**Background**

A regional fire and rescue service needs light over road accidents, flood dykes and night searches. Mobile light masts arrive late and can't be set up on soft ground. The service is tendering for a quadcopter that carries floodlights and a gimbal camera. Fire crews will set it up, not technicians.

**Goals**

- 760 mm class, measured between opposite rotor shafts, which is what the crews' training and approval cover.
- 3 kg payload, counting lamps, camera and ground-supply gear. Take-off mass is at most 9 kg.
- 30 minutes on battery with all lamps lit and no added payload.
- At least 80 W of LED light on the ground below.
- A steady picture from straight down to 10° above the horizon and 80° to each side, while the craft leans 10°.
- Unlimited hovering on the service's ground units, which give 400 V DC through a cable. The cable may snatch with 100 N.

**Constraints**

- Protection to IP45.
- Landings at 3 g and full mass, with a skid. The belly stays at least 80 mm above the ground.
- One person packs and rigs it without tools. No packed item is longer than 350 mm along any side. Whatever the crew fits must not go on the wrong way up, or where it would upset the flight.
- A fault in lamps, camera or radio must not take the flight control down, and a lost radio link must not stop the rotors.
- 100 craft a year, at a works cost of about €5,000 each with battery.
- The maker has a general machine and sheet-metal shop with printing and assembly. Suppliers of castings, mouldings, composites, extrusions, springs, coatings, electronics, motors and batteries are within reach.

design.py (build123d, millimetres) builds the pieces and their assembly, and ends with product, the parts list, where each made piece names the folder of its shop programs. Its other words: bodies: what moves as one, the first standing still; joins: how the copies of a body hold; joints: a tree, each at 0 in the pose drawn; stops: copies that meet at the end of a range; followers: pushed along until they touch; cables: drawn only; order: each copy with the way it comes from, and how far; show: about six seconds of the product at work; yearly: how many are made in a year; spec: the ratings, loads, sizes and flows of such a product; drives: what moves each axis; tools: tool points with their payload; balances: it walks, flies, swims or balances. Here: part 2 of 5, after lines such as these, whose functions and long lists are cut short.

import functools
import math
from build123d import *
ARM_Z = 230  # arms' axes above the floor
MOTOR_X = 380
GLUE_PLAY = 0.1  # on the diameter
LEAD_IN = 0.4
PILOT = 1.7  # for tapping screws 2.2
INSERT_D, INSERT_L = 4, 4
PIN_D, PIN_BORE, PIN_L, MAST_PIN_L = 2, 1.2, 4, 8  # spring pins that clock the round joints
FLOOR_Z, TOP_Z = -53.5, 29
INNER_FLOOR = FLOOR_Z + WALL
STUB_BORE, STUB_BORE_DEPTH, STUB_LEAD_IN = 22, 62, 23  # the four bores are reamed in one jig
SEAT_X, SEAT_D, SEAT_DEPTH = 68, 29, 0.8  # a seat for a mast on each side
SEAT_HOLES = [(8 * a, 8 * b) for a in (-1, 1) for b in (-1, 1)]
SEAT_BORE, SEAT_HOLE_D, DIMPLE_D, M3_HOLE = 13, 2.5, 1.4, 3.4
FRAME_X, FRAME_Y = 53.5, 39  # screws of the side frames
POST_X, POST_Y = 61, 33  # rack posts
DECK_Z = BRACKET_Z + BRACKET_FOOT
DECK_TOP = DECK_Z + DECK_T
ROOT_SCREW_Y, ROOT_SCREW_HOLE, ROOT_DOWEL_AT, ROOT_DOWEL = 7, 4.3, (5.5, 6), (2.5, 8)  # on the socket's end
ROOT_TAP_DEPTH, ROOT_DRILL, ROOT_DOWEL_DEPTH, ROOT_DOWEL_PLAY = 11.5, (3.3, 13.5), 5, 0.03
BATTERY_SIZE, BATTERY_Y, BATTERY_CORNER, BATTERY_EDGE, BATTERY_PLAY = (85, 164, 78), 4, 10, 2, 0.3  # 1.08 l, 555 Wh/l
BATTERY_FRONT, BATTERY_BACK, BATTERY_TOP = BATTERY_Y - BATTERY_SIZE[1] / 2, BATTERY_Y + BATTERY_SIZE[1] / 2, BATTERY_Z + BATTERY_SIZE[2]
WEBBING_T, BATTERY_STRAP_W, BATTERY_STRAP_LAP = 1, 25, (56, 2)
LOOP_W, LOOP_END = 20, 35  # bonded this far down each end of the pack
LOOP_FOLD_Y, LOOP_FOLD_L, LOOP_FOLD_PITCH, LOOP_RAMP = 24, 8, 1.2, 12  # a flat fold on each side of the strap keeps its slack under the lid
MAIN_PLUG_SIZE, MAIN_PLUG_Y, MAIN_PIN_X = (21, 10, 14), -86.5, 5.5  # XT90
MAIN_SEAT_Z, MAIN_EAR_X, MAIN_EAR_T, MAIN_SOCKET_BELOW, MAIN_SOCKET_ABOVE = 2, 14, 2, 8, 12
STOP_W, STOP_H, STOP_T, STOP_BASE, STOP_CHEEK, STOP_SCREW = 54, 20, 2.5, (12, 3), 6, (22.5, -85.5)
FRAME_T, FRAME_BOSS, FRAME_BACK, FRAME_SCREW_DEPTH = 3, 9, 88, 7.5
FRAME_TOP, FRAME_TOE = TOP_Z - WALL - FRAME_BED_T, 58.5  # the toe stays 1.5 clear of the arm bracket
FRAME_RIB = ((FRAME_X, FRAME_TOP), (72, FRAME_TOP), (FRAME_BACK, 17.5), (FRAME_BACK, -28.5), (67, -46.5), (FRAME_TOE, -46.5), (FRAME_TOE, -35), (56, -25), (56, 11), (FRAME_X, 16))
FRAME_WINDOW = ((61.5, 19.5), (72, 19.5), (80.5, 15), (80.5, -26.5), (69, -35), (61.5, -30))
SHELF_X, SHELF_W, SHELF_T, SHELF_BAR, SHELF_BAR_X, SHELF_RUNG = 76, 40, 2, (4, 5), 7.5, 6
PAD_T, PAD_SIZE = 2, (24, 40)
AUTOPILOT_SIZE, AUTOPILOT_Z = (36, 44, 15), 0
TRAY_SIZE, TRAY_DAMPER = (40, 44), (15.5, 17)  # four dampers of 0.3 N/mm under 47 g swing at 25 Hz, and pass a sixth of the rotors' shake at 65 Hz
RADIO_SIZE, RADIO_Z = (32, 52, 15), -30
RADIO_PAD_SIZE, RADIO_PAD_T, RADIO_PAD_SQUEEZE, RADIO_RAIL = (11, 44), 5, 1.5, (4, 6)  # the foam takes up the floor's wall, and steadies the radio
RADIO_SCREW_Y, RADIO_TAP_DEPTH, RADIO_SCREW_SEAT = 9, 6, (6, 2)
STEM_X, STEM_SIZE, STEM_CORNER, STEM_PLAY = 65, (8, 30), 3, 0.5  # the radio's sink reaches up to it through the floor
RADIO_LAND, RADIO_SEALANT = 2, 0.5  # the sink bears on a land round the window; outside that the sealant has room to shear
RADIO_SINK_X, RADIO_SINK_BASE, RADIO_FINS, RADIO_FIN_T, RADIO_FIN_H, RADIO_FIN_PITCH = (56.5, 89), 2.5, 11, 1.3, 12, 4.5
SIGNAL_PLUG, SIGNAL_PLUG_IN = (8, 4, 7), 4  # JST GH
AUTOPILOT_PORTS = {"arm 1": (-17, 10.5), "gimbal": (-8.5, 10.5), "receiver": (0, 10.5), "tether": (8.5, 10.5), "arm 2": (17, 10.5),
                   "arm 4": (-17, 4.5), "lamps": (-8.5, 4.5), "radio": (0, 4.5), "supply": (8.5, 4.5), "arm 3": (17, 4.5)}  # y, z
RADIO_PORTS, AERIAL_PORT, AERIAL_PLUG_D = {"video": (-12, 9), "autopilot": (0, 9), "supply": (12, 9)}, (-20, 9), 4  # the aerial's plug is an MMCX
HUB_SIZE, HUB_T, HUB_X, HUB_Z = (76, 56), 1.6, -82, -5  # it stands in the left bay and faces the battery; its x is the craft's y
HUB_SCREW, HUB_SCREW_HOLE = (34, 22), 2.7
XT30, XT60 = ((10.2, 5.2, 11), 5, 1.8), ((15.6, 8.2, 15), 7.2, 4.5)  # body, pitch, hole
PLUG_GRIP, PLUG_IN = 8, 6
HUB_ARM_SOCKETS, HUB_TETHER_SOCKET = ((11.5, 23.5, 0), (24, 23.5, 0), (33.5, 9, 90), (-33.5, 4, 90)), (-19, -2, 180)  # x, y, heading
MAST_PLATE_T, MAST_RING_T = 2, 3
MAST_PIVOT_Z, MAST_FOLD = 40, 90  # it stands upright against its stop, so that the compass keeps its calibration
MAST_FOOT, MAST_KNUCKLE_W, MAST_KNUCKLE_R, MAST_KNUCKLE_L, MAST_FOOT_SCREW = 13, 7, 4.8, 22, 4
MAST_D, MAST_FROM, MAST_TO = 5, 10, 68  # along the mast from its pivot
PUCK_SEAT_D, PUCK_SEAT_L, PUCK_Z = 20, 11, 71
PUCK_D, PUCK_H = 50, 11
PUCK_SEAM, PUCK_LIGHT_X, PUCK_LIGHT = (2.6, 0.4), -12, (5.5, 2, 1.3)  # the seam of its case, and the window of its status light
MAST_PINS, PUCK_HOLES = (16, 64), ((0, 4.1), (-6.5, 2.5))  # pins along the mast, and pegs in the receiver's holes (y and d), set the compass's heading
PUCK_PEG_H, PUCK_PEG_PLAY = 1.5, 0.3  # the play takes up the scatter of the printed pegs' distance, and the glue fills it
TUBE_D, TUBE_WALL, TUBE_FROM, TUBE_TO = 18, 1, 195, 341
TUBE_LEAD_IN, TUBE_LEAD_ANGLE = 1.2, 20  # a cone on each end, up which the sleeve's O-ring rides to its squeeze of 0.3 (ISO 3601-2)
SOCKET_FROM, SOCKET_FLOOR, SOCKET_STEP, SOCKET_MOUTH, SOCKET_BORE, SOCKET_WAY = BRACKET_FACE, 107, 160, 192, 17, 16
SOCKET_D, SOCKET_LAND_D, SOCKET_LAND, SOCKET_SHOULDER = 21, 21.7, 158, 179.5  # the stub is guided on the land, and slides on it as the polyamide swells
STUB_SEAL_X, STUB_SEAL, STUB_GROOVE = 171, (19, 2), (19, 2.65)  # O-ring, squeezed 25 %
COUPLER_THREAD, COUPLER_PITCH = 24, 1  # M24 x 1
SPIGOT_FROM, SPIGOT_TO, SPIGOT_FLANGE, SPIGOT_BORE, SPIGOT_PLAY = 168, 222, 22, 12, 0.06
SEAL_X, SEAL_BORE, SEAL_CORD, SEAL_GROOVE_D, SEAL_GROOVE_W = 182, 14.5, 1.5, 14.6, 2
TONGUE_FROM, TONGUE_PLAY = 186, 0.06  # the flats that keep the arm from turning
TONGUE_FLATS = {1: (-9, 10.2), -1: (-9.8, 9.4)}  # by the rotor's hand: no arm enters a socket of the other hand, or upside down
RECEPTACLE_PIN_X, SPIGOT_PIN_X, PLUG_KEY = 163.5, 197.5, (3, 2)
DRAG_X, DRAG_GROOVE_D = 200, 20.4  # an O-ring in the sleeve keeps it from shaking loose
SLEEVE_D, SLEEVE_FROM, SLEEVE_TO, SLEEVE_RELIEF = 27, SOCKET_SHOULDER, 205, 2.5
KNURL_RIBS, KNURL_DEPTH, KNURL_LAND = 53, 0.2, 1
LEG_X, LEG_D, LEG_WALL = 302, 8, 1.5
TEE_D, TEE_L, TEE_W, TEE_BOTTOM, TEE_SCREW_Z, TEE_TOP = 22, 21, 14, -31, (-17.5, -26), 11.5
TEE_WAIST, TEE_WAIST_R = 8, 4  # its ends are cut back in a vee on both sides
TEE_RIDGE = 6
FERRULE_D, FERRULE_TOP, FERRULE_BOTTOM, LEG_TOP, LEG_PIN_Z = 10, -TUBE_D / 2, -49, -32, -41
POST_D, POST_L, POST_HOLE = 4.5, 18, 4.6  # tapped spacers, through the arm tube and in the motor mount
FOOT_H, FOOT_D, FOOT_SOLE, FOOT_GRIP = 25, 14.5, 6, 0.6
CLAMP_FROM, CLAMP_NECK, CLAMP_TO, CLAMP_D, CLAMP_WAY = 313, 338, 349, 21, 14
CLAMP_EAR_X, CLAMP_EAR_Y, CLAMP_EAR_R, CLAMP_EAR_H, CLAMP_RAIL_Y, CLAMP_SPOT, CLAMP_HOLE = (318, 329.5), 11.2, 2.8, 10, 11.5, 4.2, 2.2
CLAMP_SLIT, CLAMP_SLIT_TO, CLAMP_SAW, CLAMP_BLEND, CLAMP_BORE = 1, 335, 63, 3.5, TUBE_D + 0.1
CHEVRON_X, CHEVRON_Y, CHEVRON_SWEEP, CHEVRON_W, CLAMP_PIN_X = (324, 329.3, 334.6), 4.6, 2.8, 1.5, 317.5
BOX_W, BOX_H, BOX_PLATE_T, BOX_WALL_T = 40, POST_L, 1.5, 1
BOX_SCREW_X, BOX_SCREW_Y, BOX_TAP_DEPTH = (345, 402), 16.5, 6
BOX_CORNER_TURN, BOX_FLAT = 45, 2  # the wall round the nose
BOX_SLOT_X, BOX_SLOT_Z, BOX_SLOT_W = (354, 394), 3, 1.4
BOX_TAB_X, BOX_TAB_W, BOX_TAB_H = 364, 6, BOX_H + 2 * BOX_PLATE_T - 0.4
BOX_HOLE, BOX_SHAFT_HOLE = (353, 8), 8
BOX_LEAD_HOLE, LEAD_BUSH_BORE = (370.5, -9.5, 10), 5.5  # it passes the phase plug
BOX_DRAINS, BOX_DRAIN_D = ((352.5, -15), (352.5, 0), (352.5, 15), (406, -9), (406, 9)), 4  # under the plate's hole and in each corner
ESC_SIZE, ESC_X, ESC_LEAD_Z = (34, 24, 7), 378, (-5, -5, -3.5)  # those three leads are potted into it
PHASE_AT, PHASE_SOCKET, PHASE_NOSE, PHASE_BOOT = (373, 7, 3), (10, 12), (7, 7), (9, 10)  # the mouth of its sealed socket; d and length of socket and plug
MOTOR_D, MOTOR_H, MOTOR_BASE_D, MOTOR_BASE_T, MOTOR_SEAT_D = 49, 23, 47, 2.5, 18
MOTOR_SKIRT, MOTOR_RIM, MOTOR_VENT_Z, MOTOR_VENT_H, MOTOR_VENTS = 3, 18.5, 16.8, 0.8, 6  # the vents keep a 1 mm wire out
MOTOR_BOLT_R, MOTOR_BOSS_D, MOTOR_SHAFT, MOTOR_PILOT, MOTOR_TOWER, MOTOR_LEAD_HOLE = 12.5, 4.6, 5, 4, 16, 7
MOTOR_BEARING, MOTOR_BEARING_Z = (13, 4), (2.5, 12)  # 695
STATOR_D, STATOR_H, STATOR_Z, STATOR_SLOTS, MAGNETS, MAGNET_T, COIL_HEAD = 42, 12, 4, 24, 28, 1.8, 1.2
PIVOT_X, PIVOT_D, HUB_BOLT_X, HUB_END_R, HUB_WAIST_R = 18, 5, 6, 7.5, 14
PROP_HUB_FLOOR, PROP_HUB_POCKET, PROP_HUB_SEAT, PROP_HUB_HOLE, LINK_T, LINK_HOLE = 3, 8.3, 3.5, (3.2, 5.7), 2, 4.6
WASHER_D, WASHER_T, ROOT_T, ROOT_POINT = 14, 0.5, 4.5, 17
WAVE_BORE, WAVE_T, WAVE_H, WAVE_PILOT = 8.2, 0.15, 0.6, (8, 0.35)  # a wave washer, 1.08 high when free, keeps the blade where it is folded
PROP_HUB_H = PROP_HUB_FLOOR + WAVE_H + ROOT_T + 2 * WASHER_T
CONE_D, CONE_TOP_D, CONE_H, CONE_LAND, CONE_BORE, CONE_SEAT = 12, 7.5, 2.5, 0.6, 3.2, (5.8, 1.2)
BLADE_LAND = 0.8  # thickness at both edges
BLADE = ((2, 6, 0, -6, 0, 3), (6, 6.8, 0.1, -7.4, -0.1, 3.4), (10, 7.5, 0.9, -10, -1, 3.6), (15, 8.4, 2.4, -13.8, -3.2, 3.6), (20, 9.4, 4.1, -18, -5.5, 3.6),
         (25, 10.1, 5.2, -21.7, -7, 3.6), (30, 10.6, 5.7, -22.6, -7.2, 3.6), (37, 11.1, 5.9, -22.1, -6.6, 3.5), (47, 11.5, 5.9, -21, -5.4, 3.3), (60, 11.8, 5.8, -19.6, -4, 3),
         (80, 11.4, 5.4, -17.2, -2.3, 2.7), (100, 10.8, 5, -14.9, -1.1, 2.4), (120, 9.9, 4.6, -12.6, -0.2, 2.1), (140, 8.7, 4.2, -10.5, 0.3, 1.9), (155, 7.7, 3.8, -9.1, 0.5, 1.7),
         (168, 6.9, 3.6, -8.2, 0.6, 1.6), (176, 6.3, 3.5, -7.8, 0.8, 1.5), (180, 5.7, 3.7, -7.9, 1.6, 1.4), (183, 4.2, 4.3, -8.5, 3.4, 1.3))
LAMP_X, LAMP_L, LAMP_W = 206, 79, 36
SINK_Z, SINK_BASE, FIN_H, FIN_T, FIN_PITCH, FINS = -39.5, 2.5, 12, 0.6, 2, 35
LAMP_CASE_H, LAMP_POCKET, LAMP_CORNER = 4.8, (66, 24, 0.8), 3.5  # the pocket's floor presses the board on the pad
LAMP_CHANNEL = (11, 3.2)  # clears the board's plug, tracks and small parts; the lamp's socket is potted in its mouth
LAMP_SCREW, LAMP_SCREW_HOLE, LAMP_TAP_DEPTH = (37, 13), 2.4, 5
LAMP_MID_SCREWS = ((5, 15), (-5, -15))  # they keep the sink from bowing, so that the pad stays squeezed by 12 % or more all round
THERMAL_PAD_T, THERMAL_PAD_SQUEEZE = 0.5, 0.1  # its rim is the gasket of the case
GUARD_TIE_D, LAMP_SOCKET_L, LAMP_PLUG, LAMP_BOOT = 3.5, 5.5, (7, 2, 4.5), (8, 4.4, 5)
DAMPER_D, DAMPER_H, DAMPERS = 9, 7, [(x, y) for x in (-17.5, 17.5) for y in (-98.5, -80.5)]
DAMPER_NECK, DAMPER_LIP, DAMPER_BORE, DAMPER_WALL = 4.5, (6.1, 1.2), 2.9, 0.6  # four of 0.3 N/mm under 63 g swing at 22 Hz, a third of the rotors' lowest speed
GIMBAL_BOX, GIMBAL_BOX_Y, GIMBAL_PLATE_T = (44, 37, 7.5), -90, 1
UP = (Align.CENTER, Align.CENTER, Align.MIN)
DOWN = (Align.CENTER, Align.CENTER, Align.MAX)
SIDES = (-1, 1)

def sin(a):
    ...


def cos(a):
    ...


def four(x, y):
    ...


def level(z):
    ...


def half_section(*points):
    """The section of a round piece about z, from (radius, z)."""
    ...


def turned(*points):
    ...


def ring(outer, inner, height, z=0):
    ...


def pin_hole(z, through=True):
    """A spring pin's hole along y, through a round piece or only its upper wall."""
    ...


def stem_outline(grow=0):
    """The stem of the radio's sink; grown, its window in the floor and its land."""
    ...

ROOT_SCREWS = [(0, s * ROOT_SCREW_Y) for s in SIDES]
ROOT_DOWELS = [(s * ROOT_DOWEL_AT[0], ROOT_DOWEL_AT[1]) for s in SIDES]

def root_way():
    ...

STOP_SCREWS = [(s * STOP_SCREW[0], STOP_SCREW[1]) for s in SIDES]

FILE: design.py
def make_lifting_loop():
    """It lies folded flat on the pack. With the strap off it rises 60, and its bonded ends carry 18 N each, in shear."""
    t, end, r = WEBBING_T / 2, (BATTERY_SIZE[1] + WEBBING_T) / 2, LOOP_FOLD_PITCH / 2
    near, far, top = LOOP_FOLD_Y, LOOP_FOLD_Y + LOOP_FOLD_L, t + 2 * LOOP_FOLD_PITCH
    with BuildPart() as loop:
        with BuildSketch(Plane.YZ):
            with BuildLine():
                Line((0, t), (far, t))
                JernArc((far, t), (1, 0), r, 180)
                Line((far, t + 2 * r), (near, t + 2 * r))
                JernArc((near, t + 2 * r), (-1, 0), r, -180)
                FilletPolyline((near, top), (far + 2, top), (far + 2 + LOOP_RAMP, t), (end, t), (end, -LOOP_END), radius=BATTERY_EDGE + t)
            trace(line_width=WEBBING_T)
            mirror(about=Plane.YZ)
        extrude(amount=LOOP_W / 2, both=True)
    return loop.part


def make_battery_strap():
    """Round pack and deck, with its closed lap on top."""
    side, top, t = BATTERY_SIZE[0] / 2, BATTERY_TOP, WEBBING_T
    half = [(side, DECK_Z), (side, top - 1), (side - 1, top), (BATTERY_STRAP_LAP[0] / 2, top + t)]
    with BuildPart() as strap:
        with BuildSketch(Plane.XZ):
            inside = Polygon(*half, *[(-x, z) for x, z in half[::-1]], align=None)
            offset(amount=t, kind=Kind.INTERSECTION)
            add(inside, mode=Mode.SUBTRACT)
            with Locations((0, top + 2 * t)):
                Rectangle(*BATTERY_STRAP_LAP, align=(Align.CENTER, Align.MIN))
        extrude(amount=BATTERY_STRAP_W / 2, both=True)
    return strap.part


MAIN_EARS = [(s * MAIN_EAR_X, 0) for s in SIDES]


def make_battery_stop():
    """It stops the pack at the nose. The main socket drops between its cheeks, with its leads on."""
    back, (base, sole), front = BATTERY_FRONT - BATTERY_PLAY, STOP_BASE, MAIN_PLUG_Y - MAIN_PLUG_SIZE[1] / 2
    ahead = (Align.CENTER, Align.MAX, Align.MIN)
    with BuildPart() as stop:
        with Locations((0, back, DECK_TOP)):
            Box(STOP_W, base, sole, align=ahead)
            Box(STOP_W, STOP_T, STOP_H, align=ahead)
            Box(2 * MAIN_EAR_X, STOP_T, MAIN_SEAT_Z - DECK_TOP, align=ahead)
            with Locations(*MAIN_EARS):
                Box(STOP_CHEEK, back - front, MAIN_SEAT_Z - DECK_TOP, align=ahead)
        chamfer([e for e in stop.edges().filter_by(Axis.X) if abs((e @ 0.5).Y - back) < 0.01 and (e @ 0.5).Z > DECK_TOP + 1], 1)  # leads the pack in
        with Locations((0, MAIN_PLUG_Y, MAIN_SEAT_Z)), Locations(*MAIN_EARS):
            Hole(PILOT / 2, 6)
        with Locations(level(DECK_TOP + sole)), Locations(*STOP_SCREWS):
            Hole(M3_HOLE / 2, sole)
    return stop.part


def make_main_socket():
    w, d, _ = MAIN_PLUG_SIZE
    with BuildPart() as socket:
        with BuildSketch(level(-MAIN_SOCKET_BELOW)):
            RectangleRounded(w, d, 2)
        extrude(amount=MAIN_SOCKET_BELOW + MAIN_SOCKET_ABOVE)
        with BuildSketch():
            SlotCenterToCenter(2 * MAIN_EAR_X, STOP_CHEEK)
        extrude(amount=MAIN_EAR_T)
        with Locations(*MAIN_EARS):
            Hole(1.2)
        with BuildSketch(level(MAIN_SOCKET_ABOVE)):
            RectangleRounded(w - 2, d - 2, 1)
        extrude(amount=-8, mode=Mode.SUBTRACT)
    return socket.part


def make_main_plug():
    w, d, h = MAIN_PLUG_SIZE
    with BuildPart() as plug:
        with BuildSketch():
            RectangleRounded(w, d, 2)
        extrude(amount=h)
        with BuildSketch():
            RectangleRounded(w - 1.96, d - 1.96, 1.02)
        extrude(amount=-7.5)
    return plug.part


# ================================================================ side bays
TRAY_T = GIMBAL_PLATE_T  # it takes the same dampers
TRAY_Z = AUTOPILOT_Z - PAD_T - TRAY_T
SHELF_Z = TRAY_Z - DAMPER_H
TRAY_DAMPERS = [(SHELF_X + x, y) for x, y in four(*TRAY_DAMPER)]
RADIO_PAD_Z = RADIO_Z - RADIO_PAD_T + RADIO_PAD_SQUEEZE
RADIO_SCREWS = [(STEM_X, s * RADIO_SCREW_Y) for s in SIDES]
RADIO_FIN_Z = FLOOR_Z - RADIO_SEALANT - RADIO_SINK_BASE
RADIO_SINK_W = (RADIO_FINS - 1) * RADIO_FIN_PITCH + RADIO_FIN_T


def side_ribs():
    """Two windowed ribs that carry the rack. They stand on the floor and are bedded under the roof, and both bonds shut their blind screw holes."""
    foot, outer = INNER_FLOOR + FRAME_BOSS, FRAME_Y + FRAME_T
    with BuildPart() as ribs:
        with BuildSketch(Plane.XZ.offset(-outer)):
            Polygon(*FRAME_RIB, align=None)
            with BuildSketch(mode=Mode.SUBTRACT) as window:
                Polygon(*FRAME_WINDOW, align=None)
                fillet(window.vertices(), 2)
        extrude(amount=FRAME_T)
        with BuildSketch(Plane.YZ.offset(POST_X)):  # gusset from the foot to the rib
            Polygon((POST_Y, INNER_FLOOR + 1), (outer, INNER_FLOOR + 2), (outer, foot + FRAME_BOSS), (FRAME_Y, foot + FRAME_BOSS), (POST_Y, foot), align=None)
        extrude(amount=POST_X - FRAME_TOE, both=True)
        with Locations((FRAME_X, FRAME_Y, FRAME_TOP), Location((POST_X, POST_Y, INNER_FLOOR), (180, 0, 0))):
            Cylinder(FRAME_BOSS / 2, FRAME_BOSS, align=DOWN)
            Hole(INSERT_D / 2, FRAME_SCREW_DEPTH)
        mirror(about=Plane.XZ)
    return ribs.part


def make_side_frame():
    """The right one. The flight controller's shelf hangs under a rung from post to post in each rib, and the radio's rail lies on the ribs' feet.

    With the radio on its sink the first mode lies at 160 Hz, above the rotors' top speed of 123 Hz.
    """
    span, (rail_w, rail_h) = 2 * (FRAME_Y + FRAME_T), RADIO_RAIL
    with BuildPart() as frame:
        add(side_ribs())
        with Locations((SHELF_X, 0, SHELF_Z)):
            Box(SHELF_W, span, SHELF_T, align=DOWN)
            with GridLocations(2 * SHELF_BAR_X, 1, 2, 1):
                Box(SHELF_BAR[0], span, SHELF_BAR[1], align=UP)
            with GridLocations(1, span - FRAME_T, 1, 2):
                Box(SHELF_W, FRAME_T, SHELF_RUNG, align=UP)
        with Locations(*[(x, y, SHELF_Z) for x, y in TRAY_DAMPERS]):
            Hole(DAMPER_NECK / 2, SHELF_T)
        with Locations((SHELF_X, 0, RADIO_PAD_Z)):
            Box(RADIO_PAD_SIZE[0], span, SHELF_T, align=DOWN)
            with Locations(((rail_w - RADIO_PAD_SIZE[0]) / 2, 0, -SHELF_T)):
                Box(rail_w, span, rail_h, align=DOWN)
    return frame.part


def make_controller_tray():
    with BuildPart() as tray:
        with BuildSketch():
            RectangleRounded(*TRAY_SIZE, 4)
        extrude(amount=TRAY_T)
        with Locations(*four(*TRAY_DAMPER)):
            Hole(DAMPER_NECK / 2)
    return tray.part


def make_radio_sink():
    """The radio is screwed down on its stem, with heat paste, and its fins stand in the rotors' wash: 4 K/W in flight, 9 K/W in still air."""
    (start, end), (seat, sunk) = RADIO_SINK_X, RADIO_SCREW_SEAT
    with BuildPart() as sink:
        with Locations(((start + end) / 2, 0, RADIO_FIN_Z)):
            Box(end - start, RADIO_SINK_W, RADIO_SINK_BASE, align=UP)
            with GridLocations(1, RADIO_FIN_PITCH, 1, RADIO_FINS):
                Box(end - start, RADIO_FIN_T, RADIO_FIN_H, align=DOWN)
        extrude(level(FLOOR_Z) * stem_outline(RADIO_LAND), -RADIO_SEALANT)
        extrude(level(FLOOR_Z) * stem_outline(), RADIO_Z - FLOOR_Z)
        with Locations(*[Location((x, y, RADIO_FIN_Z - RADIO_FIN_H), (180, 0, 0)) for x, y in RADIO_SCREWS]):
            CounterBoreHole(M3_HOLE / 2, seat / 2, RADIO_FIN_H + sunk)
    return sink.part


def make_hub_frame():
    """The left one, drawn on the right, with three bars behind the hub board."""
    with BuildPart() as frame:
        add(side_ribs())
        with Locations(Plane.YZ.offset(FRAME_BACK)), Locations((0, HUB_Z)):
            with GridLocations(1, HUB_SCREW[1], 1, 3):
                Box(2 * FRAME_Y + 2 * FRAME_T, SHELF_BAR[1], SHELF_BAR[0], align=DOWN)
            with Locations(*four(*HUB_SCREW)):
                Cylinder(SHELF_BAR[1] / 2 + 0.3, FRAME_BACK + HUB_X, align=DOWN)
                Hole(PILOT / 2)
    return frame.part


def socket_pins(kind, x, y, heading):
    """Plus, then minus."""
    return [(x + s * kind[1] / 2 * cos(heading), y + s * kind[1] / 2 * sin(heading)) for s in SIDES]


def make_hub_board():
    with BuildPart() as board:
        with BuildSketch():
            RectangleRounded(*HUB_SIZE, 3)
        extrude(amount=HUB_T)
        with Locations(*four(*HUB_SCREW)):
            Hole(HUB_SCREW_HOLE / 2)
        for kind, place in (*[(XT30, place) for place in HUB_ARM_SOCKETS], (XT60, HUB_TETHER_SOCKET)):
            with Locations(*socket_pins(kind, *place)):
                Hole(kind[2] / 2)
    return board.part


def plug_section(kind, inset=0):
    """The chamfered end keys it."""
    w, h, _ = kind[0]
    with BuildSketch() as section:
        Rectangle(w - 2 * inset, h - 2 * inset)
        chamfer(section.vertices().group_by(Axis.X)[-1], h / 5)
    return section.sketch


def make_board_socket(kind):
    """An upright socket of the XT series, which stands on its two pins."""
    (_, _, high), _, hole = kind
    with BuildPart() as socket:
        extrude(plug_section(kind), high)
        extrude(level(high) * plug_section(kind, 0.8), -PLUG_IN - 0.5, mode=Mode.SUBTRACT)
        with Locations(*socket_pins(kind, 0, 0, 0)):
            Cylinder(hole / 2 - 0.1, HUB_T + 1, align=DOWN)
    return socket.part


def make_power_plug(kind):
    """Drawn on the socket's mouth."""
    with BuildPart() as plug:
        extrude(plug_section(kind), PLUG_GRIP)
        extrude(plug_section(kind, 0.78), -PLUG_IN)
    return plug.part


def make_signal_plug():
    w, h, length = SIGNAL_PLUG
    with BuildPart() as plug, Locations((0, 0, -SIGNAL_PLUG_IN)):
        Box(w + 0.04, h + 0.04, length, align=UP)
    return plug.part


def make_aerial_plug():
    r = AERIAL_PLUG_D / 2
    return turned((0, -SIGNAL_PLUG_IN), (r - 0.48, -SIGNAL_PLUG_IN), (r - 0.48, 0), (r, 0), (r, 4), (0, 4))


def port(size, y, z):
    """A socket's mouth in the side of a case that faces the craft's centre."""
    return Plane((-size[0] / 2, y, z), x_dir=(0, 1, 0), z_dir=(-1, 0, 0)).location


def make_pad(size, thick):
    with BuildPart() as pad:
        with BuildSketch():
            RectangleRounded(*size, 3)
        extrude(amount=thick)
    return pad.part


def make_foam_pad():
    return make_pad(PAD_SIZE, PAD_T)


def make_radio_pad():
    return make_pad(RADIO_PAD_SIZE, RADIO_PAD_T)


def make_autopilot():
    with BuildPart() as case:
        with BuildSketch():
            RectangleRounded(*AUTOPILOT_SIZE[:2], 2)
        extrude(amount=AUTOPILOT_SIZE[2])
        chamfer(case.edges().group_by(Axis.Z)[-1], 0.8)
        with Locations(*[(x, y, AUTOPILOT_SIZE[2]) for x, y in four(14.5, 18.5)]):
            Hole(1.3, 0.6)
        with Locations(*[port(AUTOPILOT_SIZE, *place) for place in AUTOPILOT_PORTS.values()]):
            Box(*SIGNAL_PLUG[:2], SIGNAL_PLUG_IN, align=DOWN, mode=Mode.SUBTRACT)
    return case.part


def make_radio():
    with BuildPart() as case:
        with BuildSketch():
            RectangleRounded(*RADIO_SIZE[:2], 3)
        extrude(amount=RADIO_SIZE[2])
        with Locations(level(RADIO_SIZE[2])), GridLocations(1, 4, 1, 10):
            Box(RADIO_SIZE[0], 2, 3, align=DOWN, mode=Mode.SUBTRACT)
        with Locations(*[port(RADIO_SIZE, *place) for place in RADIO_PORTS.values()]):
            Box(*SIGNAL_PLUG[:2], SIGNAL_PLUG_IN, align=DOWN, mode=Mode.SUBTRACT)
        with Locations(port(RADIO_SIZE, *AERIAL_PORT)):
            Hole(AERIAL_PLUG_D / 2 - 0.5, SIGNAL_PLUG_IN)
        with Locations(*[(x - SHELF_X, y) for x, y in RADIO_SCREWS]):  # in its cooling face
            Cylinder(1.5, RADIO_TAP_DEPTH, align=UP, mode=Mode.SUBTRACT)
    return case.part


# ================================================================ antenna mast
MAST_PLATE_Z = TOP_Z - SEAT_DEPTH


def make_mast_backing():
    """Bonded under the seat; its holes are blind, so that rain stays out."""
    with BuildPart() as backing:
        Cylinder(SEAT_D / 2 - 1.5, MAST_RING_T, align=DOWN)
        with Locations(*SEAT_HOLES):
            Cylinder(2.6, MAST_RING_T + 5, align=DOWN)
            Hole(PILOT / 2, MAST_RING_T + 3.5)
        Hole(SEAT_BORE / 2, 1)
    return backing.part


def make_mast_plate():
    with BuildPart() as plate:
        Cylinder(SEAT_D / 2 - 0.3, MAST_PLATE_T, align=UP)
        with Locations(*SEAT_HOLES, (0, -MAST_FOOT_SCREW), (0, MAST_FOOT_SCREW)):
            Hole(1.2)
    return plate.part


def make_mast_foot():
    """A clevis, drawn about the mast's pivot; its back stops the mast upright, and its floor folded."""
    low, r = MAST_PLATE_Z + MAST_PLATE_T - MAST_PIVOT_Z, MAST_KNUCKLE_R
    with BuildPart() as foot:
        with BuildSketch(Plane.XZ) as side:
            Polygon((-MAST_FOOT / 2 - 2.5, low), (MAST_FOOT / 2, low), (5, 5), (-8.5, 5), align=None)
            fillet([v for v in side.vertices() if v.Y > 0 and v.X > 0], 4)
            fillet([v for v in side.vertices() if v.Y > 0 and v.X < -6], 1.5)
        extrude(amount=MAST_FOOT / 2, both=True)
        with Locations(*SEAT_HOLES):  # room for the plate's screws
            Cylinder(2.5, 30, mode=Mode.SUBTRACT)
        with BuildSketch(Plane.XZ):
            Circle(r + 0.2)
            Rectangle(20, 2 * r, align=(Align.MIN, Align.CENTER))
            Rectangle(20, 20, align=(Align.MIN, Align.MIN))
            Rectangle(2 * r, 20, align=(Align.CENTER, Align.MIN))
        extrude(amount=MAST_KNUCKLE_W / 2, both=True, mode=Mode.SUBTRACT)
        Cylinder(1.6, 20, rotation=(90, 0, 0), mode=Mode.SUBTRACT)
        with Locations((0, -MAST_FOOT_SCREW, low), (0, MAST_FOOT_SCREW, low)):
            Cylinder(PILOT / 2, 5.1, align=UP, mode=Mode.SUBTRACT)
    return foot.part


def make_mast_knuckle():
    r = MAST_KNUCKLE_R
    with BuildPart() as knuckle:
        Cylinder(r, MAST_KNUCKLE_W, rotation=(90, 0, 0))
        Box(2 * r, MAST_KNUCKLE_W, MAST_FROM, align=UP)
        with Locations((0, 0, MAST_FROM - 1.5)):
            Cone(r, r - 0.6, MAST_KNUCKLE_L - MAST_FROM + 1.5, align=UP)
        with Locations((0, 0, MAST_KNUCKLE_L)):
            Hole((MAST_D + 2 * GLUE_PLAY) / 2, MAST_KNUCKLE_L - MAST_FROM)
        Cylinder(1.6, 20, rotation=(90, 0, 0), mode=Mode.SUBTRACT)
        add(pin_hole(MAST_PINS[0]), mode=Mode.SUBTRACT)
    return knuckle.part


def make_mast():
    with BuildPart() as mast:
        Cylinder(MAST_D / 2, MAST_TO - MAST_FROM, align=UP)
        for z in MAST_PINS:
            add(pin_hole(z - MAST_FROM), mode=Mode.SUBTRACT)
    return mast.part


def make_antenna_seat():
    bore, top = MAST_D / 2 + GLUE_PLAY, PUCK_Z
    with BuildPart() as seat:
        revolve(half_section((bore, top - PUCK_SEAT_L), (4, top - PUCK_SEAT_L), (4.5, top - 5), (PUCK_SEAT_D / 2, top - 2), (PUCK_SEAT_D / 2, top), (0, top), (0, MAST_TO), (bore, MAST_TO)), Axis.Z)
        add(pin_hole(MAST_PINS[1]), mode=Mode.SUBTRACT)
        for y, d in PUCK_HOLES:
            with Locations((0, y, top)):
                Cylinder((d - PUCK_PEG_PLAY) / 2, PUCK_PEG_H, align=UP)
        chamfer(seat.edges().group_by(Axis.Z)[-1], LEAD_IN)
    return seat.part


def make_puck():
    with BuildPart() as puck:
        with BuildSketch(Plane.XZ):
            with BuildLine():
                Polyline((0, PUCK_H), (0, 0), (PUCK_D / 2 - 4, 0))
                Spline((PUCK_D / 2 - 4, 0), (PUCK_D / 2, 4.5), (PUCK_D / 2 - 1.5, PUCK_H - 3.5), tangents=((1, 0), (-1, 1)), tangent_scalars=(1, 1))
                Spline((PUCK_D / 2 - 1.5, PUCK_H - 3.5), (0, PUCK_H), tangents=((-2, 1), (-1, 0)), tangent_scalars=(1, 1))
            make_face()
        revolve(axis=Axis.Z)
        add(ring(PUCK_D + 2, PUCK_D - 1, PUCK_SEAM[1], PUCK_SEAM[0]), mode=Mode.SUBTRACT)
        with BuildSketch(level(PUCK_H)), Locations((PUCK_LIGHT_X, 0)):
            SlotOverall(*PUCK_LIGHT[:2])
        extrude(amount=-PUCK_LIGHT[2], mode=Mode.SUBTRACT)
        for y, d in PUCK_HOLES:
            with Locations((0, y)):
                Cylinder(d / 2, PUCK_PEG_H + 0.5, align=UP, mode=Mode.SUBTRACT)
    return puck.part


# ================================================================ arm; round pieces are drawn along z
def socket_profile():
    c, body, land, thread = LEAD_IN, SOCKET_D / 2, SOCKET_LAND_D / 2, COUPLER_THREAD / 2
    outside = [(body - c, SOCKET_FROM), (body, SOCKET_FROM + c), (body, SOCKET_LAND - 2), (land, SOCKET_LAND), (land, SOCKET_SHOULDER),
               (thread - 0.7, SOCKET_SHOULDER), (thread, SOCKET_SHOULDER + 0.7), (thread, SOCKET_MOUTH - 0.7), (thread - 0.7, SOCKET_MOUTH)]
    inside = [(SOCKET_BORE / 2 + 3 * c, SOCKET_MOUTH), (SOCKET_BORE / 2 + c, SOCKET_MOUTH - 2 * c), (SOCKET_BORE / 2 + c, TONGUE_FROM), (SOCKET_BORE / 2, TONGUE_FROM - 2 * c),
              (SOCKET_BORE / 2, SOCKET_STEP), (SOCKET_WAY / 2, SOCKET_STEP), (SOCKET_WAY / 2, SOCKET_FLOOR), (0, SOCKET_FLOOR), (0, SOCKET_FROM)]
    return outside, inside


def between_flats(hand, play=0):
    left, right = TONGUE_FLATS[hand]
    with BuildSketch() as strip, Locations(((left + right) / 2, 0)):
        Rectangle(right - left - play, 2 * COUPLER_THREAD)
    return strip.sketch

def make_arm_socket(hand):
    """It runs through the stub to its bracket, where two dowels clock it and two screws hold it; only that face stops it."""
    groove_d, groove_w = STUB_GROOVE
    with BuildPart() as socket:
        revolve(half_section(*sum(socket_profile(), [])), Axis.Z)
        add(ring(STUB_BORE, groove_d, groove_w, STUB_SEAL_X - groove_w / 2), mode=Mode.SUBTRACT)
        extrude(level(TONGUE_FROM) * between_flats(hand), SOCKET_MOUTH - TONGUE_FROM, mode=Mode.SUBTRACT)  # slot for the spigot's tongue
        extrude(level(SOCKET_FROM) * root_way(), SOCKET_FLOOR - SOCKET_FROM, mode=Mode.SUBTRACT)
        with Locations(level(SOCKET_FROM)):
            with Locations(*ROOT_SCREWS):
                Cylinder(2, ROOT_TAP_DEPTH, align=UP, mode=Mode.SUBTRACT)
                Cylinder(ROOT_DRILL[0] / 2, ROOT_DRILL[1], align=UP, mode=Mode.SUBTRACT)
            with Locations(*ROOT_DOWELS):
                Cylinder(ROOT_DOWEL[0] / 2, ROOT_DOWEL_DEPTH, align=UP, mode=Mode.SUBTRACT)
        add(pin_hole(RECEPTACLE_PIN_X, through=False), mode=Mode.SUBTRACT)
    return socket.part


def make_arm_socket_ccw():
    return make_arm_socket(1)


def make_arm_socket_cw():
    return make_arm_socket(-1)


def spigot_profile():
    c, nose, tail = LEAD_IN, (SOCKET_BORE - SPIGOT_PLAY) / 2, (TUBE_D - 2 * TUBE_WALL - 2 * GLUE_PLAY) / 2
    front = [(nose - c, SPIGOT_FROM), (nose, SPIGOT_FROM + 2 * c), (nose, TONGUE_FROM), (SPIGOT_FLANGE / 2 - c, TONGUE_FROM), (SPIGOT_FLANGE / 2, TONGUE_FROM + c)]
    back = [(SPIGOT_FLANGE / 2, TUBE_FROM), (tail, TUBE_FROM), (tail, SPIGOT_TO - c), (tail - c, SPIGOT_TO)]
    return front, back


def make_spigot(hand):
    with BuildPart() as spigot:
        revolve(half_section(*sum(spigot_profile(), []), (SPIGOT_BORE / 2, SPIGOT_TO), (SPIGOT_BORE / 2, SPIGOT_FROM)), Axis.Z)
        add(ring(SPIGOT_FLANGE, SEAL_GROOVE_D, SEAL_GROOVE_W, SEAL_X - SEAL_GROOVE_W / 2), mode=Mode.SUBTRACT)
        extrude(between_flats(hand, TONGUE_PLAY), SPIGOT_TO + 1, mode=Mode.INTERSECT)  # two flats make a tongue of the flange
        with Locations((0, SOCKET_BORE / 2, SPIGOT_FROM)):  # notch for the plug's key
            Box(PLUG_KEY[0], SOCKET_BORE, PLUG_KEY[1], align=UP, mode=Mode.SUBTRACT)
        add(pin_hole(SPIGOT_PIN_X, through=False), mode=Mode.SUBTRACT)
    return spigot.part


def make_spigot_ccw():
    return make_spigot(1)


def make_spigot_cw():
    return make_spigot(-1)


def sleeve_profile():
    c, r, thread, lip = LEAD_IN, SLEEVE_D / 2, COUPLER_THREAD / 2, TUBE_D / 2 + 0.25
    outside = [(r - c, SLEEVE_FROM), (r, SLEEVE_FROM + c), (r, SLEEVE_TO - c), (r - c, SLEEVE_TO)]
    inside = [(lip, SLEEVE_TO), (lip, TUBE_FROM), (thread + 0.1, TUBE_FROM), (thread + 0.1, TUBE_FROM - SLEEVE_RELIEF), (thread, TUBE_FROM - SLEEVE_RELIEF), (thread, SLEEVE_FROM)]
    return outside, inside


def make_sleeve():
    with BuildPart() as sleeve:
        revolve(half_section(*sum(sleeve_profile(), [])), Axis.Z)
        with BuildSketch(level(SLEEVE_FROM + KNURL_LAND)), PolarLocations(SLEEVE_D / 2, KNURL_RIBS):  # straight knurl
            Polygon((-KNURL_DEPTH, 0), (0, -2 * KNURL_DEPTH), (0, 2 * KNURL_DEPTH), align=None)
        extrude(amount=SLEEVE_TO - SLEEVE_FROM - 2 * KNURL_LAND, mode=Mode.SUBTRACT)
        with Locations((0, 0, DRAG_X)):
            Cylinder(DRAG_GROOVE_D / 2, SEAL_GROOVE_W, mode=Mode.SUBTRACT)
    return sleeve.part


ARM_PINS = [(-3, -1.5), (3, -1.5), (0, 3.2)]  # plus, minus, signal pair


def make_arm_receptacle():
    """Its keyway slides over the socket's pin; its contacts float 0.3 each way behind their funnels."""
    with BuildPart() as receptacle:
        with Locations((0, 0, SOCKET_STEP)):
            Cylinder((SOCKET_BORE - GLUE_PLAY) / 2, SPIGOT_FROM - SOCKET_STEP - 1, align=UP)
            with Locations((0, SOCKET_BORE / 2)):
                Box(PIN_D + 0.05, 5.4, RECEPTACLE_PIN_X + PIN_D - SOCKET_STEP, align=UP, mode=Mode.SUBTRACT)
        with Locations(*[(x, y, SPIGOT_FROM - 1) for x, y in ARM_PINS]):
            CounterSinkHole(1.3, 1.9, 5.5, 60)
    return receptacle.part


def make_arm_plug():
    with BuildPart() as plug:
        with Locations((0, 0, SPIGOT_FROM)):
            Cylinder((SPIGOT_BORE - GLUE_PLAY) / 2, 10, align=UP)
            Cylinder(SPIGOT_BORE / 2 + 1, 0.8, align=DOWN)
            with Locations((0, SPIGOT_BORE / 2)):  # key
                Box(PLUG_KEY[0] - 0.05, 1.6, PLUG_KEY[1] - 0.2, align=UP)
            with Locations(*ARM_PINS):
                Cylinder(1.25, 6, align=DOWN)
        chamfer(plug.edges().group_by(Axis.Z)[0], LEAD_IN)
    return plug.part


def tube_profile():
    r, bore = TUBE_D / 2, TUBE_D / 2 - TUBE_WALL
    tip = r - TUBE_LEAD_IN * math.tan(math.radians(TUBE_LEAD_ANGLE))
    outside = [(tip, TUBE_TO), (r, TUBE_TO - TUBE_LEAD_IN), (r, TUBE_FROM + TUBE_LEAD_IN), (tip, TUBE_FROM)]
    inside = [(bore, TUBE_FROM), (bore, TUBE_TO)]
    return outside, inside


def make_arm_tube():
    """Its holes lie in one plane, and clock spigot, leg and motor to each other. The sleeve's O-ring slides on over their broken edges, with silicone grease."""
    with BuildPart() as tube:
        revolve(half_section(*sum(tube_profile(), [])), Axis.Z)
        with Locations((0, 0, LEG_X)):
            Cylinder(POST_HOLE / 2, 2 * TUBE_D, rotation=(90, 0, 0), mode=Mode.SUBTRACT)
        for x in (SPIGOT_PIN_X, CLAMP_PIN_X):
            add(pin_hole(x, through=False), mode=Mode.SUBTRACT)
    return tube.part


def make_leg_tee():
    with BuildPart() as tee:
        Cylinder(TEE_D / 2, TEE_L, rotation=(0, 90, 0))
        with BuildSketch(Plane.XZ):
            Polygon((-TEE_L / 2 + 1, -3), (-TEE_L / 2 + 1, -16), (-7, -21), (-7, TEE_BOTTOM), (7, TEE_BOTTOM), (7, -21), (TEE_L / 2 - 1, -16), (TEE_L / 2 - 1, -3), align=None)
        extrude(amount=TEE_W / 2, both=True)
        fillet([e for e in tee.edges() if not e.geom_type == GeomType.CIRCLE and abs(abs((e @ 0.5).Y) - TEE_W / 2) < 0.01 and abs((e @ 0.5).X) > 6 and (e @ 0.5).Z < -21], 2.5)
        Box(TEE_L, TEE_RIDGE, TEE_TOP, align=UP)
        with BuildSketch(Plane.XZ) as vees:
            Polygon((TEE_WAIST / 2, 0), (TEE_L / 2, -TEE_D / 2), (TEE_L / 2, TEE_D / 2), align=None)
            fillet(vees.vertices().sort_by(Axis.X)[0], TEE_WAIST_R)
            mirror(about=Plane.YZ)
        extrude(amount=TEE_D, both=True, mode=Mode.SUBTRACT)
        Cylinder(TUBE_D / 2 + 0.1, TEE_L, rotation=(0, 90, 0), mode=Mode.SUBTRACT)
        with Locations((0, 0, TEE_BOTTOM)):
            Cylinder(FERRULE_D / 2 + 0.1, FERRULE_TOP - TEE_BOTTOM + 3, align=UP, mode=Mode.SUBTRACT)
        Cylinder(POST_HOLE / 2 + 0.15, POST_L, mode=Mode.SUBTRACT)  # seat of the post
        Cylinder(1.4, 2 * TEE_D, mode=Mode.SUBTRACT)
        with Locations(*[(0, 0, z) for z in TEE_SCREW_Z]):
            Cylinder(1.4, TEE_D, rotation=(90, 0, 0), mode=Mode.SUBTRACT)
    return tee.part


def make_leg_ferrule():
    c, r, bore = LEAD_IN, FERRULE_D / 2, (LEG_D + GLUE_PLAY) / 2
    with BuildPart() as ferrule:
        revolve(half_section((0, FERRULE_TOP), (r - c, FERRULE_TOP), (r, FERRULE_TOP - c), (r, FERRULE_BOTTOM), (bore, FERRULE_BOTTOM), (bore, LEG_TOP), (0, LEG_TOP)), Axis.Z)
        with Locations(*[(0, 0, z) for z in TEE_SCREW_Z]):
            Cylinder(1.25, 2 * FERRULE_D, rotation=(90, 0, 0), mode=Mode.SUBTRACT)
        add(pin_hole(LEG_PIN_Z), mode=Mode.SUBTRACT)
    return ferrule.part


LEG_L = ARM_Z + LEG_TOP - FOOT_SOLE


def make_leg():
    with BuildPart() as leg:
        add(ring(LEG_D, LEG_D - 2 * LEG_WALL, LEG_L))
        add(pin_hole(LEG_L + LEG_PIN_Z - LEG_TOP), mode=Mode.SUBTRACT)
    return leg.part


def foot_profile():
    return [(0, 0), (FOOT_D / 2 - 1.5, 0), (FOOT_D / 2 - 1, 3), (FOOT_D / 2, 6), (FOOT_D / 2, 14), (FOOT_D / 2 - 1.5, 18), (FOOT_D / 2 - 1.7, FOOT_H)]


def make_foot():
    bore = (LEG_D - FOOT_GRIP) / 2
    with BuildPart() as foot:
        with BuildSketch(Plane.XZ) as section:
            Polygon(*foot_profile(), (bore, FOOT_H), (bore, FOOT_SOLE), (0, FOOT_SOLE), align=None)
            fillet([v for v in section.vertices() if v.X > bore + 1 and 4 < v.Y < FOOT_H - 1], 5)
        revolve(axis=Axis.Z)
    return foot.part


# ================================================================ motor mount
def clamp_outline():
    """The clamp from above: a scalloped rail for the pinch screws, which flares to the box."""
    half = [(CLAMP_FROM, CLAMP_RAIL_Y), (CLAMP_NECK - 2, CLAMP_RAIL_Y), (TUBE_TO + 0.5, BOX_W / 2), (CLAMP_TO, BOX_W / 2)]
    with BuildSketch() as outline:
        Polygon(*[(x, -y) for x, y in half], *half[::-1], align=None)
        with Locations(*[(x, s * CLAMP_EAR_Y) for x in CLAMP_EAR_X for s in SIDES]):
            Circle(CLAMP_EAR_R)
        rail = [v for v in outline.vertices() if abs(abs(v.Y) - CLAMP_RAIL_Y) < 0.01 and v.X > CLAMP_FROM + 0.1]
        fillet([v for v in rail if v.X < CLAMP_NECK - 3], 1.7)
        fillet([v for v in outline.vertices() if abs(v.X - CLAMP_NECK + 2) < 0.01], 3.2)
        fillet([v for v in outline.vertices() if abs(v.X - TUBE_TO - 0.5) < 0.01], 3)
    return outline.sketch


def clamp_section():
    """The clamp from its mouth: round above and below the rail."""
    with BuildSketch() as section:
        Circle(CLAMP_D / 2 - 0.02)
        Rectangle(BOX_W - 6, CLAMP_EAR_H)
        fillet([v for v in section.vertices() if abs(v.X) < CLAMP_D / 2 and abs(v.Y) > 1], CLAMP_BLEND)
    return section.sketch


def chevron(x):
    return (x - CHEVRON_SWEEP, -CHEVRON_Y), (x, 0), (x - CHEVRON_SWEEP, CHEVRON_Y)


def make_clamp():
    with BuildPart() as clamp:
        extrude(clamp_outline(), CLAMP_D / 2, both=True)
        with BuildSketch(Plane.YZ.offset(CLAMP_FROM)):
            Rectangle(2 * BOX_W, 2 * CLAMP_D)
            add(clamp_section(), mode=Mode.SUBTRACT)
        extrude(amount=CLAMP_NECK - CLAMP_FROM, mode=Mode.SUBTRACT)
        with Locations(*[(TUBE_TO + 10, 0, s * (BOX_H / 2 + 2)) for s in SIDES]):  # seats of the plates
            Box(20, 2 * BOX_W, 4, mode=Mode.SUBTRACT)
        with Locations(Location((CLAMP_FROM, 0, 0), (0, -90, 0))):
            CounterSinkHole(CLAMP_BORE / 2, TUBE_D / 2 + LEAD_IN, TUBE_TO - CLAMP_FROM, 90)
            Hole(CLAMP_WAY / 2)
        with Locations((CLAMP_SLIT_TO - CLAMP_SAW / 2, 0, 0)):
            Cylinder(CLAMP_SAW / 2, CLAMP_SLIT, mode=Mode.SUBTRACT)
        with Locations(*[(x, s * CLAMP_EAR_Y, CLAMP_EAR_H / 2) for x in CLAMP_EAR_X for s in SIDES]):
            Cylinder(CLAMP_SPOT / 2, CLAMP_D, align=UP, mode=Mode.SUBTRACT)
            Hole(CLAMP_HOLE / 2, CLAMP_EAR_H / 2)
            Hole(1)
        with BuildSketch(level(CLAMP_D / 2)):
            for x in CHEVRON_X:
                left, apex, right = chevron(x)
                for end in (left, right):
                    SlotCenterPoint((Vector(end) + Vector(apex)) / 2, end, CHEVRON_W)
            with Locations((CLAMP_PIN_X, 0)):
                Circle(PIN_D / 2)
        extrude(amount=-CLAMP_D / 4, mode=Mode.SUBTRACT)
        for s in SIDES:
            with Locations((BOX_SCREW_X[0], s * BOX_SCREW_Y, BOX_H / 2), Location((BOX_SCREW_X[0], s * BOX_SCREW_Y, -BOX_H / 2), (180, 0, 0))):
                Hole(1.25, BOX_TAP_DEPTH)
                Hole(1.025, BOX_H / 2)
    return clamp.part


BOX_CORNER_R = BOX_W / 2 - BOX_SCREW_Y
BOX_NOSE_R = (BOX_SCREW_Y + BOX_CORNER_R * cos(BOX_CORNER_TURN) - BOX_FLAT * sin(BOX_CORNER_TURN)) / cos(BOX_CORNER_TURN)


def box_outline(start, inset=0):
    r, turn, x = BOX_CORNER_R - inset, BOX_CORNER_TURN, BOX_SCREW_X[1]
    corner = (x + r * sin(turn), BOX_SCREW_Y + r * cos(turn))
    nose = (corner[0] + BOX_FLAT * cos(turn), corner[1] - BOX_FLAT * sin(turn))
    with BuildSketch() as outline:
        with BuildLine():
            for s in SIDES:
                Polyline((start, 0), (start, s * (BOX_SCREW_Y + r)), (x, s * (BOX_SCREW_Y + r)))
                RadiusArc((x, s * (BOX_SCREW_Y + r)), (corner[0], s * corner[1]), s * r)
                Line((corner[0], s * corner[1]), (nose[0], s * nose[1]))
            RadiusArc(nose, (nose[0], -nose[1]), BOX_NOSE_R - inset)
        make_face()
    return outline.sketch


def box_plate_outline(top):
    with BuildSketch() as outline:
        add(box_outline(TUBE_TO + 0.2))
        chamfer(outline.vertices().filter_by(lambda v: abs(v.Y) > 1).group_by(Axis.X)[0], 1.2)
        with Locations(*[(BOX_TAB_X, s * BOX_W / 2) for s in SIDES]):  # notches for the wall's tabs
            Rectangle(BOX_TAB_W + 0.3, 2 * BOX_WALL_T + 0.3, mode=Mode.SUBTRACT)
        with Locations(*[(x, s * BOX_SCREW_Y) for x in BOX_SCREW_X for s in SIDES]):
            Circle(1.35, mode=Mode.SUBTRACT)
        if top:
            with Locations((BOX_HOLE[0], 0)):
                Circle(BOX_HOLE[1] / 2, mode=Mode.SUBTRACT)
            with Locations(BOX_LEAD_HOLE[:2]):
                Circle(BOX_LEAD_HOLE[2] / 2, mode=Mode.SUBTRACT)
            with Locations((MOTOR_X, 0)):
                Circle(BOX_SHAFT_HOLE / 2, mode=Mode.SUBTRACT)
                with PolarLocations(MOTOR_BOLT_R, 4):
                    Circle(1.65, mode=Mode.SUBTRACT)
        else:
            with Locations(*BOX_DRAINS):
                Circle(BOX_DRAIN_D / 2, mode=Mode.SUBTRACT)
    return outline.sketch


def make_motor_plate():
    with BuildPart() as plate:
        extrude(box_plate_outline(True), BOX_PLATE_T)
    return plate.part


def make_box_floor():
    with BuildPart() as plate:
        extrude(box_plate_outline(False), BOX_PLATE_T)
    return plate.part


BOX_WALL_FROM = CLAMP_TO + 0.2


def make_box_wall():
    with BuildPart() as wall:
        with BuildSketch():
            add(box_outline(BOX_WALL_FROM))
            add(box_outline(BOX_WALL_FROM - 1, BOX_WALL_T), mode=Mode.SUBTRACT)
        extrude(amount=BOX_H / 2, both=True)
        with Locations(*[(BOX_TAB_X, s * (BOX_W - BOX_WALL_T) / 2, 0) for s in SIDES]):
            Box(BOX_TAB_W, BOX_WALL_T, BOX_TAB_H)
        with BuildSketch(Plane.XZ), Locations(*[(sum(BOX_SLOT_X) / 2, s * BOX_SLOT_Z) for s in SIDES]):
            SlotOverall(BOX_SLOT_X[1] - BOX_SLOT_X[0], BOX_SLOT_W)
        extrude(amount=BOX_W, both=True, mode=Mode.SUBTRACT)
    return wall.part


def make_post():
    return ring(POST_D, 2.5, POST_L, -POST_L / 2)


PHASE = Plane(PHASE_AT, x_dir=(0, 1, 0), z_dir=(1, 0, 0))


def phase_nose(grow=0):
    """Its flat keys it."""
    with BuildSketch() as nose:
        Circle(PHASE_NOSE[0] / 2 + grow)
        with Locations((0, PHASE_NOSE[0] / 2 + grow - 0.6)):
            Rectangle(PHASE_NOSE[0], 1, align=(Align.CENTER, Align.MIN), mode=Mode.SUBTRACT)
    return nose.sketch


def make_speed_controller():
    """The box is open to the rain, so nothing live is bare: supply and signal are potted in, and the phase socket is sealed."""
    (d, length), (x, y, z), floor = PHASE_SOCKET, PHASE_AT, -BOX_H / 2
    with BuildPart() as case:
        with BuildSketch(level(floor)), Locations((ESC_X, 0)):
            RectangleRounded(*ESC_SIZE[:2], 2)
        extrude(amount=ESC_SIZE[2])
        with Locations((ESC_X + ESC_SIZE[0] / 2 - 8, 0, floor + ESC_SIZE[2])), GridLocations(2.4, 1, 5, 1):
            Box(1.2, ESC_SIZE[1], 1.5, align=DOWN, mode=Mode.SUBTRACT)
        with BuildSketch(PHASE):
            Circle(d / 2)
            Rectangle(d - 4, z - floor - 1, align=(Align.CENTER, Align.MAX))
        extrude(amount=-length)
        extrude(PHASE * phase_nose(), -PHASE_NOSE[1] - 0.5, mode=Mode.SUBTRACT)
    return case.part


def make_phase_plug():
    """Moulded on the motor's leads; drawn on the socket's mouth."""
    with BuildPart() as plug:
        Cylinder(PHASE_BOOT[0] / 2, PHASE_BOOT[1], align=UP)
        chamfer(plug.edges().sort_by(Axis.Z)[-1], 3, 1.2)
        extrude(phase_nose(0.02), -PHASE_NOSE[1])
    return plug.part


# ================================================================ motor
def make_motor_base():
    outer, width = MOTOR_BEARING
    top = MOTOR_BEARING_Z[1] + width
    with BuildPart() as base:
        revolve(half_section((outer / 2, 0), (MOTOR_BASE_D / 2 - 1.5, 0), (MOTOR_BASE_D / 2, 1.5), (MOTOR_BASE_D / 2, MOTOR_BASE_T), (MOTOR_TOWER / 2 + 1, MOTOR_BASE_T), (MOTOR_TOWER / 2 + 1, STATOR_Z),
                             (MOTOR_TOWER / 2, STATOR_Z), (MOTOR_TOWER / 2, top), (outer / 2, top), (outer / 2, MOTOR_BEARING_Z[1]), (outer / 2 - 1, MOTOR_BEARING_Z[1]),
                             (outer / 2 - 1, MOTOR_BEARING_Z[0] + width), (outer / 2, MOTOR_BEARING_Z[0] + width)), Axis.Z)
        with PolarLocations(MOTOR_BOLT_R, 4):
            Cylinder(MOTOR_BOSS_D / 2, STATOR_Z, align=UP)
            Hole(1.5)
        with Locations((BOX_LEAD_HOLE[0] - MOTOR_X, BOX_LEAD_HOLE[1])):
            Hole(MOTOR_LEAD_HOLE / 2)
    return base.part


def make_motor_stator():
    yoke = STATOR_D / 2 - 7
    with BuildPart() as stator:
        with BuildSketch(level(STATOR_Z)):
            Circle(yoke)
            with PolarLocations(STATOR_D / 2 - 4, STATOR_SLOTS):
                Rectangle(7.8, 1.8)
            Circle(MOTOR_TOWER / 2, mode=Mode.SUBTRACT)
        extrude(amount=STATOR_H)
        with Locations(level(STATOR_Z + STATOR_H / 2)), PolarLocations(yoke + 3.4, STATOR_SLOTS):  # coils
            Box(5, 3.6, STATOR_H + 2 * COIL_HEAD)
    return stator.part


def make_motor_bearing():
    outer, width = MOTOR_BEARING
    with BuildPart() as bearing:
        add(ring(outer, MOTOR_SHAFT + 0.04, width))
        for z in (0, width - 0.3):  # shields
            add(ring(outer - 2, MOTOR_SHAFT + 2.6, 0.3, z), mode=Mode.SUBTRACT)
    return bearing.part


BELL_BORE = STATOR_D + 0.6 + 2 * MAGNET_T


def make_motor_bell():
    r, roof, top = MOTOR_D / 2, MOTOR_RIM - 0.8, MOTOR_BEARING_Z[1] + MOTOR_BEARING[1]
    with BuildPart() as bell:
        revolve(half_section((BELL_BORE / 2, MOTOR_SKIRT), (r, MOTOR_SKIRT), (r, MOTOR_VENT_Z - 2), (r - 0.3, MOTOR_VENT_Z - 1.7), (r, MOTOR_VENT_Z - 1.4), (r, MOTOR_RIM), (r - 5.5, MOTOR_RIM + 2.2),
                             (MOTOR_SEAT_D / 2, MOTOR_RIM + 3), (MOTOR_SEAT_D / 2, MOTOR_H), (MOTOR_SHAFT / 2, MOTOR_H), (MOTOR_SHAFT / 2, top), (MOTOR_SHAFT / 2 + 1, top), (MOTOR_SHAFT / 2 + 1, roof - 0.5),
                             (MOTOR_SEAT_D / 2, roof - 0.5), (MOTOR_SEAT_D / 2 + 2, roof + 1.5), (r - 6, roof + 1.5), (BELL_BORE / 2, roof)), Axis.Z)
        with Locations(level(MOTOR_VENT_Z)), PolarLocations(r, MOTOR_VENTS):
            Box(7, 16, MOTOR_VENT_H, mode=Mode.SUBTRACT)
        with Locations((-HUB_BOLT_X, 0, MOTOR_H), (HUB_BOLT_X, 0, MOTOR_H)):
            Hole(1.5, 5.4)
    return bell.part


def make_motor_magnets():
    with BuildPart() as magnets:
        add(ring(BELL_BORE, BELL_BORE - 2 * MAGNET_T, STATOR_H, STATOR_Z))
        with Locations(level(STATOR_Z)), PolarLocations(BELL_BORE / 2 - MAGNET_T, MAGNETS):
            Box(2 * MAGNET_T - 0.6, 0.8, STATOR_H, align=UP, mode=Mode.SUBTRACT)
    return magnets.part


def make_motor_shaft():
    r, clip = MOTOR_SHAFT / 2, MOTOR_BEARING_Z[0] - 0.05  # drawn with its clip
    return turned((0, 0.5), (r, 0.5), (r, clip - 0.7), (r + 1.2, clip - 0.7), (r + 1.2, clip), (r, clip), (r, MOTOR_H), (MOTOR_PILOT / 2, MOTOR_H), (MOTOR_PILOT / 2, MOTOR_H + 2.6), (MOTOR_PILOT / 2 - LEAD_IN, MOTOR_H + 3), (0, MOTOR_H + 3))


# ================================================================ propeller
def link_outline():
    """Three lobes, joined by waists."""
    reach = HUB_END_R + HUB_WAIST_R
    up = math.sqrt(reach ** 2 - (PIVOT_X / 2) ** 2)
    with BuildSketch() as outline:
        Rectangle(2 * PIVOT_X, 2 * up * HUB_END_R / reach)
        with Locations(*four(PIVOT_X / 2, up)):
            Circle(HUB_WAIST_R, mode=Mode.SUBTRACT)
        with GridLocations(PIVOT_X, 1, 3, 1):
            Circle(HUB_END_R)
    return outline.sketch


def make_propeller_hub():
    with BuildPart() as hub:
        extrude(link_outline(), PROP_HUB_H)
        with Locations((-PIVOT_X, 0, PROP_HUB_FLOOR), (PIVOT_X, 0, PROP_HUB_FLOOR)):
            Box(2 * PROP_HUB_POCKET, 2 * PROP_HUB_POCKET, PROP_HUB_H, align=UP, mode=Mode.SUBTRACT)
            Cylinder(PIVOT_D / 2, PROP_HUB_H - PROP_HUB_FLOOR, align=UP)
            Cylinder(WAVE_PILOT[0] / 2, WAVE_PILOT[1], align=UP)
            Hole(1.5)
        with Locations((-HUB_BOLT_X, 0, PROP_HUB_H), (HUB_BOLT_X, 0, PROP_HUB_H)):
            CounterBoreHole(PROP_HUB_HOLE[0] / 2, PROP_HUB_HOLE[1] / 2, PROP_HUB_H - PROP_HUB_SEAT)
        Hole(MOTOR_PILOT / 2 + 0.01)
    return hub.part


def link_plate_outline():
    with BuildSketch() as outline:
        add(link_outline())
        with Locations((-PIVOT_X, 0), (PIVOT_X, 0)):
            Circle(1.6, mode=Mode.SUBTRACT)
        with Locations((-HUB_BOLT_X, 0), (HUB_BOLT_X, 0)):
            Circle(LINK_HOLE / 2, mode=Mode.SUBTRACT)
    return outline.sketch


def make_link_plate():
    with BuildPart() as plate:
        extrude(link_plate_outline(), LINK_T)
    return plate.part


def make_cone_washer():
    seat, floor = CONE_SEAT[0] / 2, CONE_SEAT[1]
    return turned((CONE_BORE / 2, 0), (CONE_D / 2, 0), (CONE_D / 2, CONE_LAND), (CONE_TOP_D / 2, CONE_H), (seat, CONE_H), (seat, floor), (CONE_BORE / 2, floor))


def blade_section(row, hand, side):
    """Points from the leading to the trailing edge: side 1 is the back, -1 the face, 0 the camber line."""
    span, lead_y, lead_z, trail_y, trail_z, thick = row
    camber = 0.04 * (lead_y - trail_y) * min(1, max(0, span - 6) / 20)
    points = []
    for u in (0, 0.04, 0.14, 0.3, 0.5, 0.75, 1):
        depth = BLADE_LAND + (thick - BLADE_LAND) * 2.6 * math.sqrt(u) * (1 - u)
        points.append(Vector(span, hand * (lead_y + (trail_y - lead_y) * u), lead_z + (trail_z - lead_z) * u + 4 * camber * u * (1 - u) + side * depth / 2))
    return points


def blade_curve(points):
    return Edge.make_spline(points, parameters=[0, 0.08, 0.2, 0.35, 0.54, 0.77, 1])


def make_blade(hand=1):
    sections = []
    for row in BLADE:
        back, face = blade_section(row, hand, 1), blade_section(row, hand, -1)
        sections.append(Face(Wire([blade_curve(back), Edge.make_line(back[-1], face[-1]), blade_curve(face), Edge.make_line(face[0], back[0])])))
    with BuildPart() as blade:
        loft(sections)
        with BuildSketch():
            Circle(HUB_END_R)
            Polygon((4, -5.5), (ROOT_POINT, -hand), (4, 5.5), align=None)
        extrude(amount=ROOT_T / 2, both=True)
        Hole(PIVOT_D / 2 + 0.12)
    return blade.part


def make_blade_ccw():
    return make_blade(1)


def make_blade_cw():
    return make_blade(-1)


# ================================================================ floodlight, drawn about its own middle
FIN_FIRST = -(FINS - 1) * FIN_PITCH / 2
LAMP_CASE_TOP = SINK_Z - THERMAL_PAD_T + THERMAL_PAD_SQUEEZE
LAMP_CASE_Z = LAMP_CASE_TOP - LAMP_CASE_H
LAMP_LEAD_Z = LAMP_CASE_TOP - LAMP_CHANNEL[1] / 2 - THERMAL_PAD_SQUEEZE
GUARD_LOW_SCREW_Z, GUARD_TIE_Z = LAMP_CASE_TOP - LAMP_CASE_H / 2, SINK_Z + SINK_BASE + FIN_H + GUARD_TIE_D / 2


def make_heat_sink():
    with BuildPart() as sink:
        Box(LAMP_L, LAMP_W, SINK_BASE, align=UP)
        with Locations(level(SINK_BASE)), GridLocations(FIN_PITCH, 1, FINS, 1):
            Box(FIN_T, LAMP_W, FIN_H, align=UP)
        with Locations(*four(*LAMP_SCREW)):
            Hole(LAMP_SCREW_HOLE / 2)
        with Locations(*[Location((x, y, 0), (180, 0, 0)) for x, y in LAMP_MID_SCREWS]):
            Hole(1, LAMP_TAP_DEPTH - 1.2)
            Hole(0.8, LAMP_TAP_DEPTH)
    return sink.part
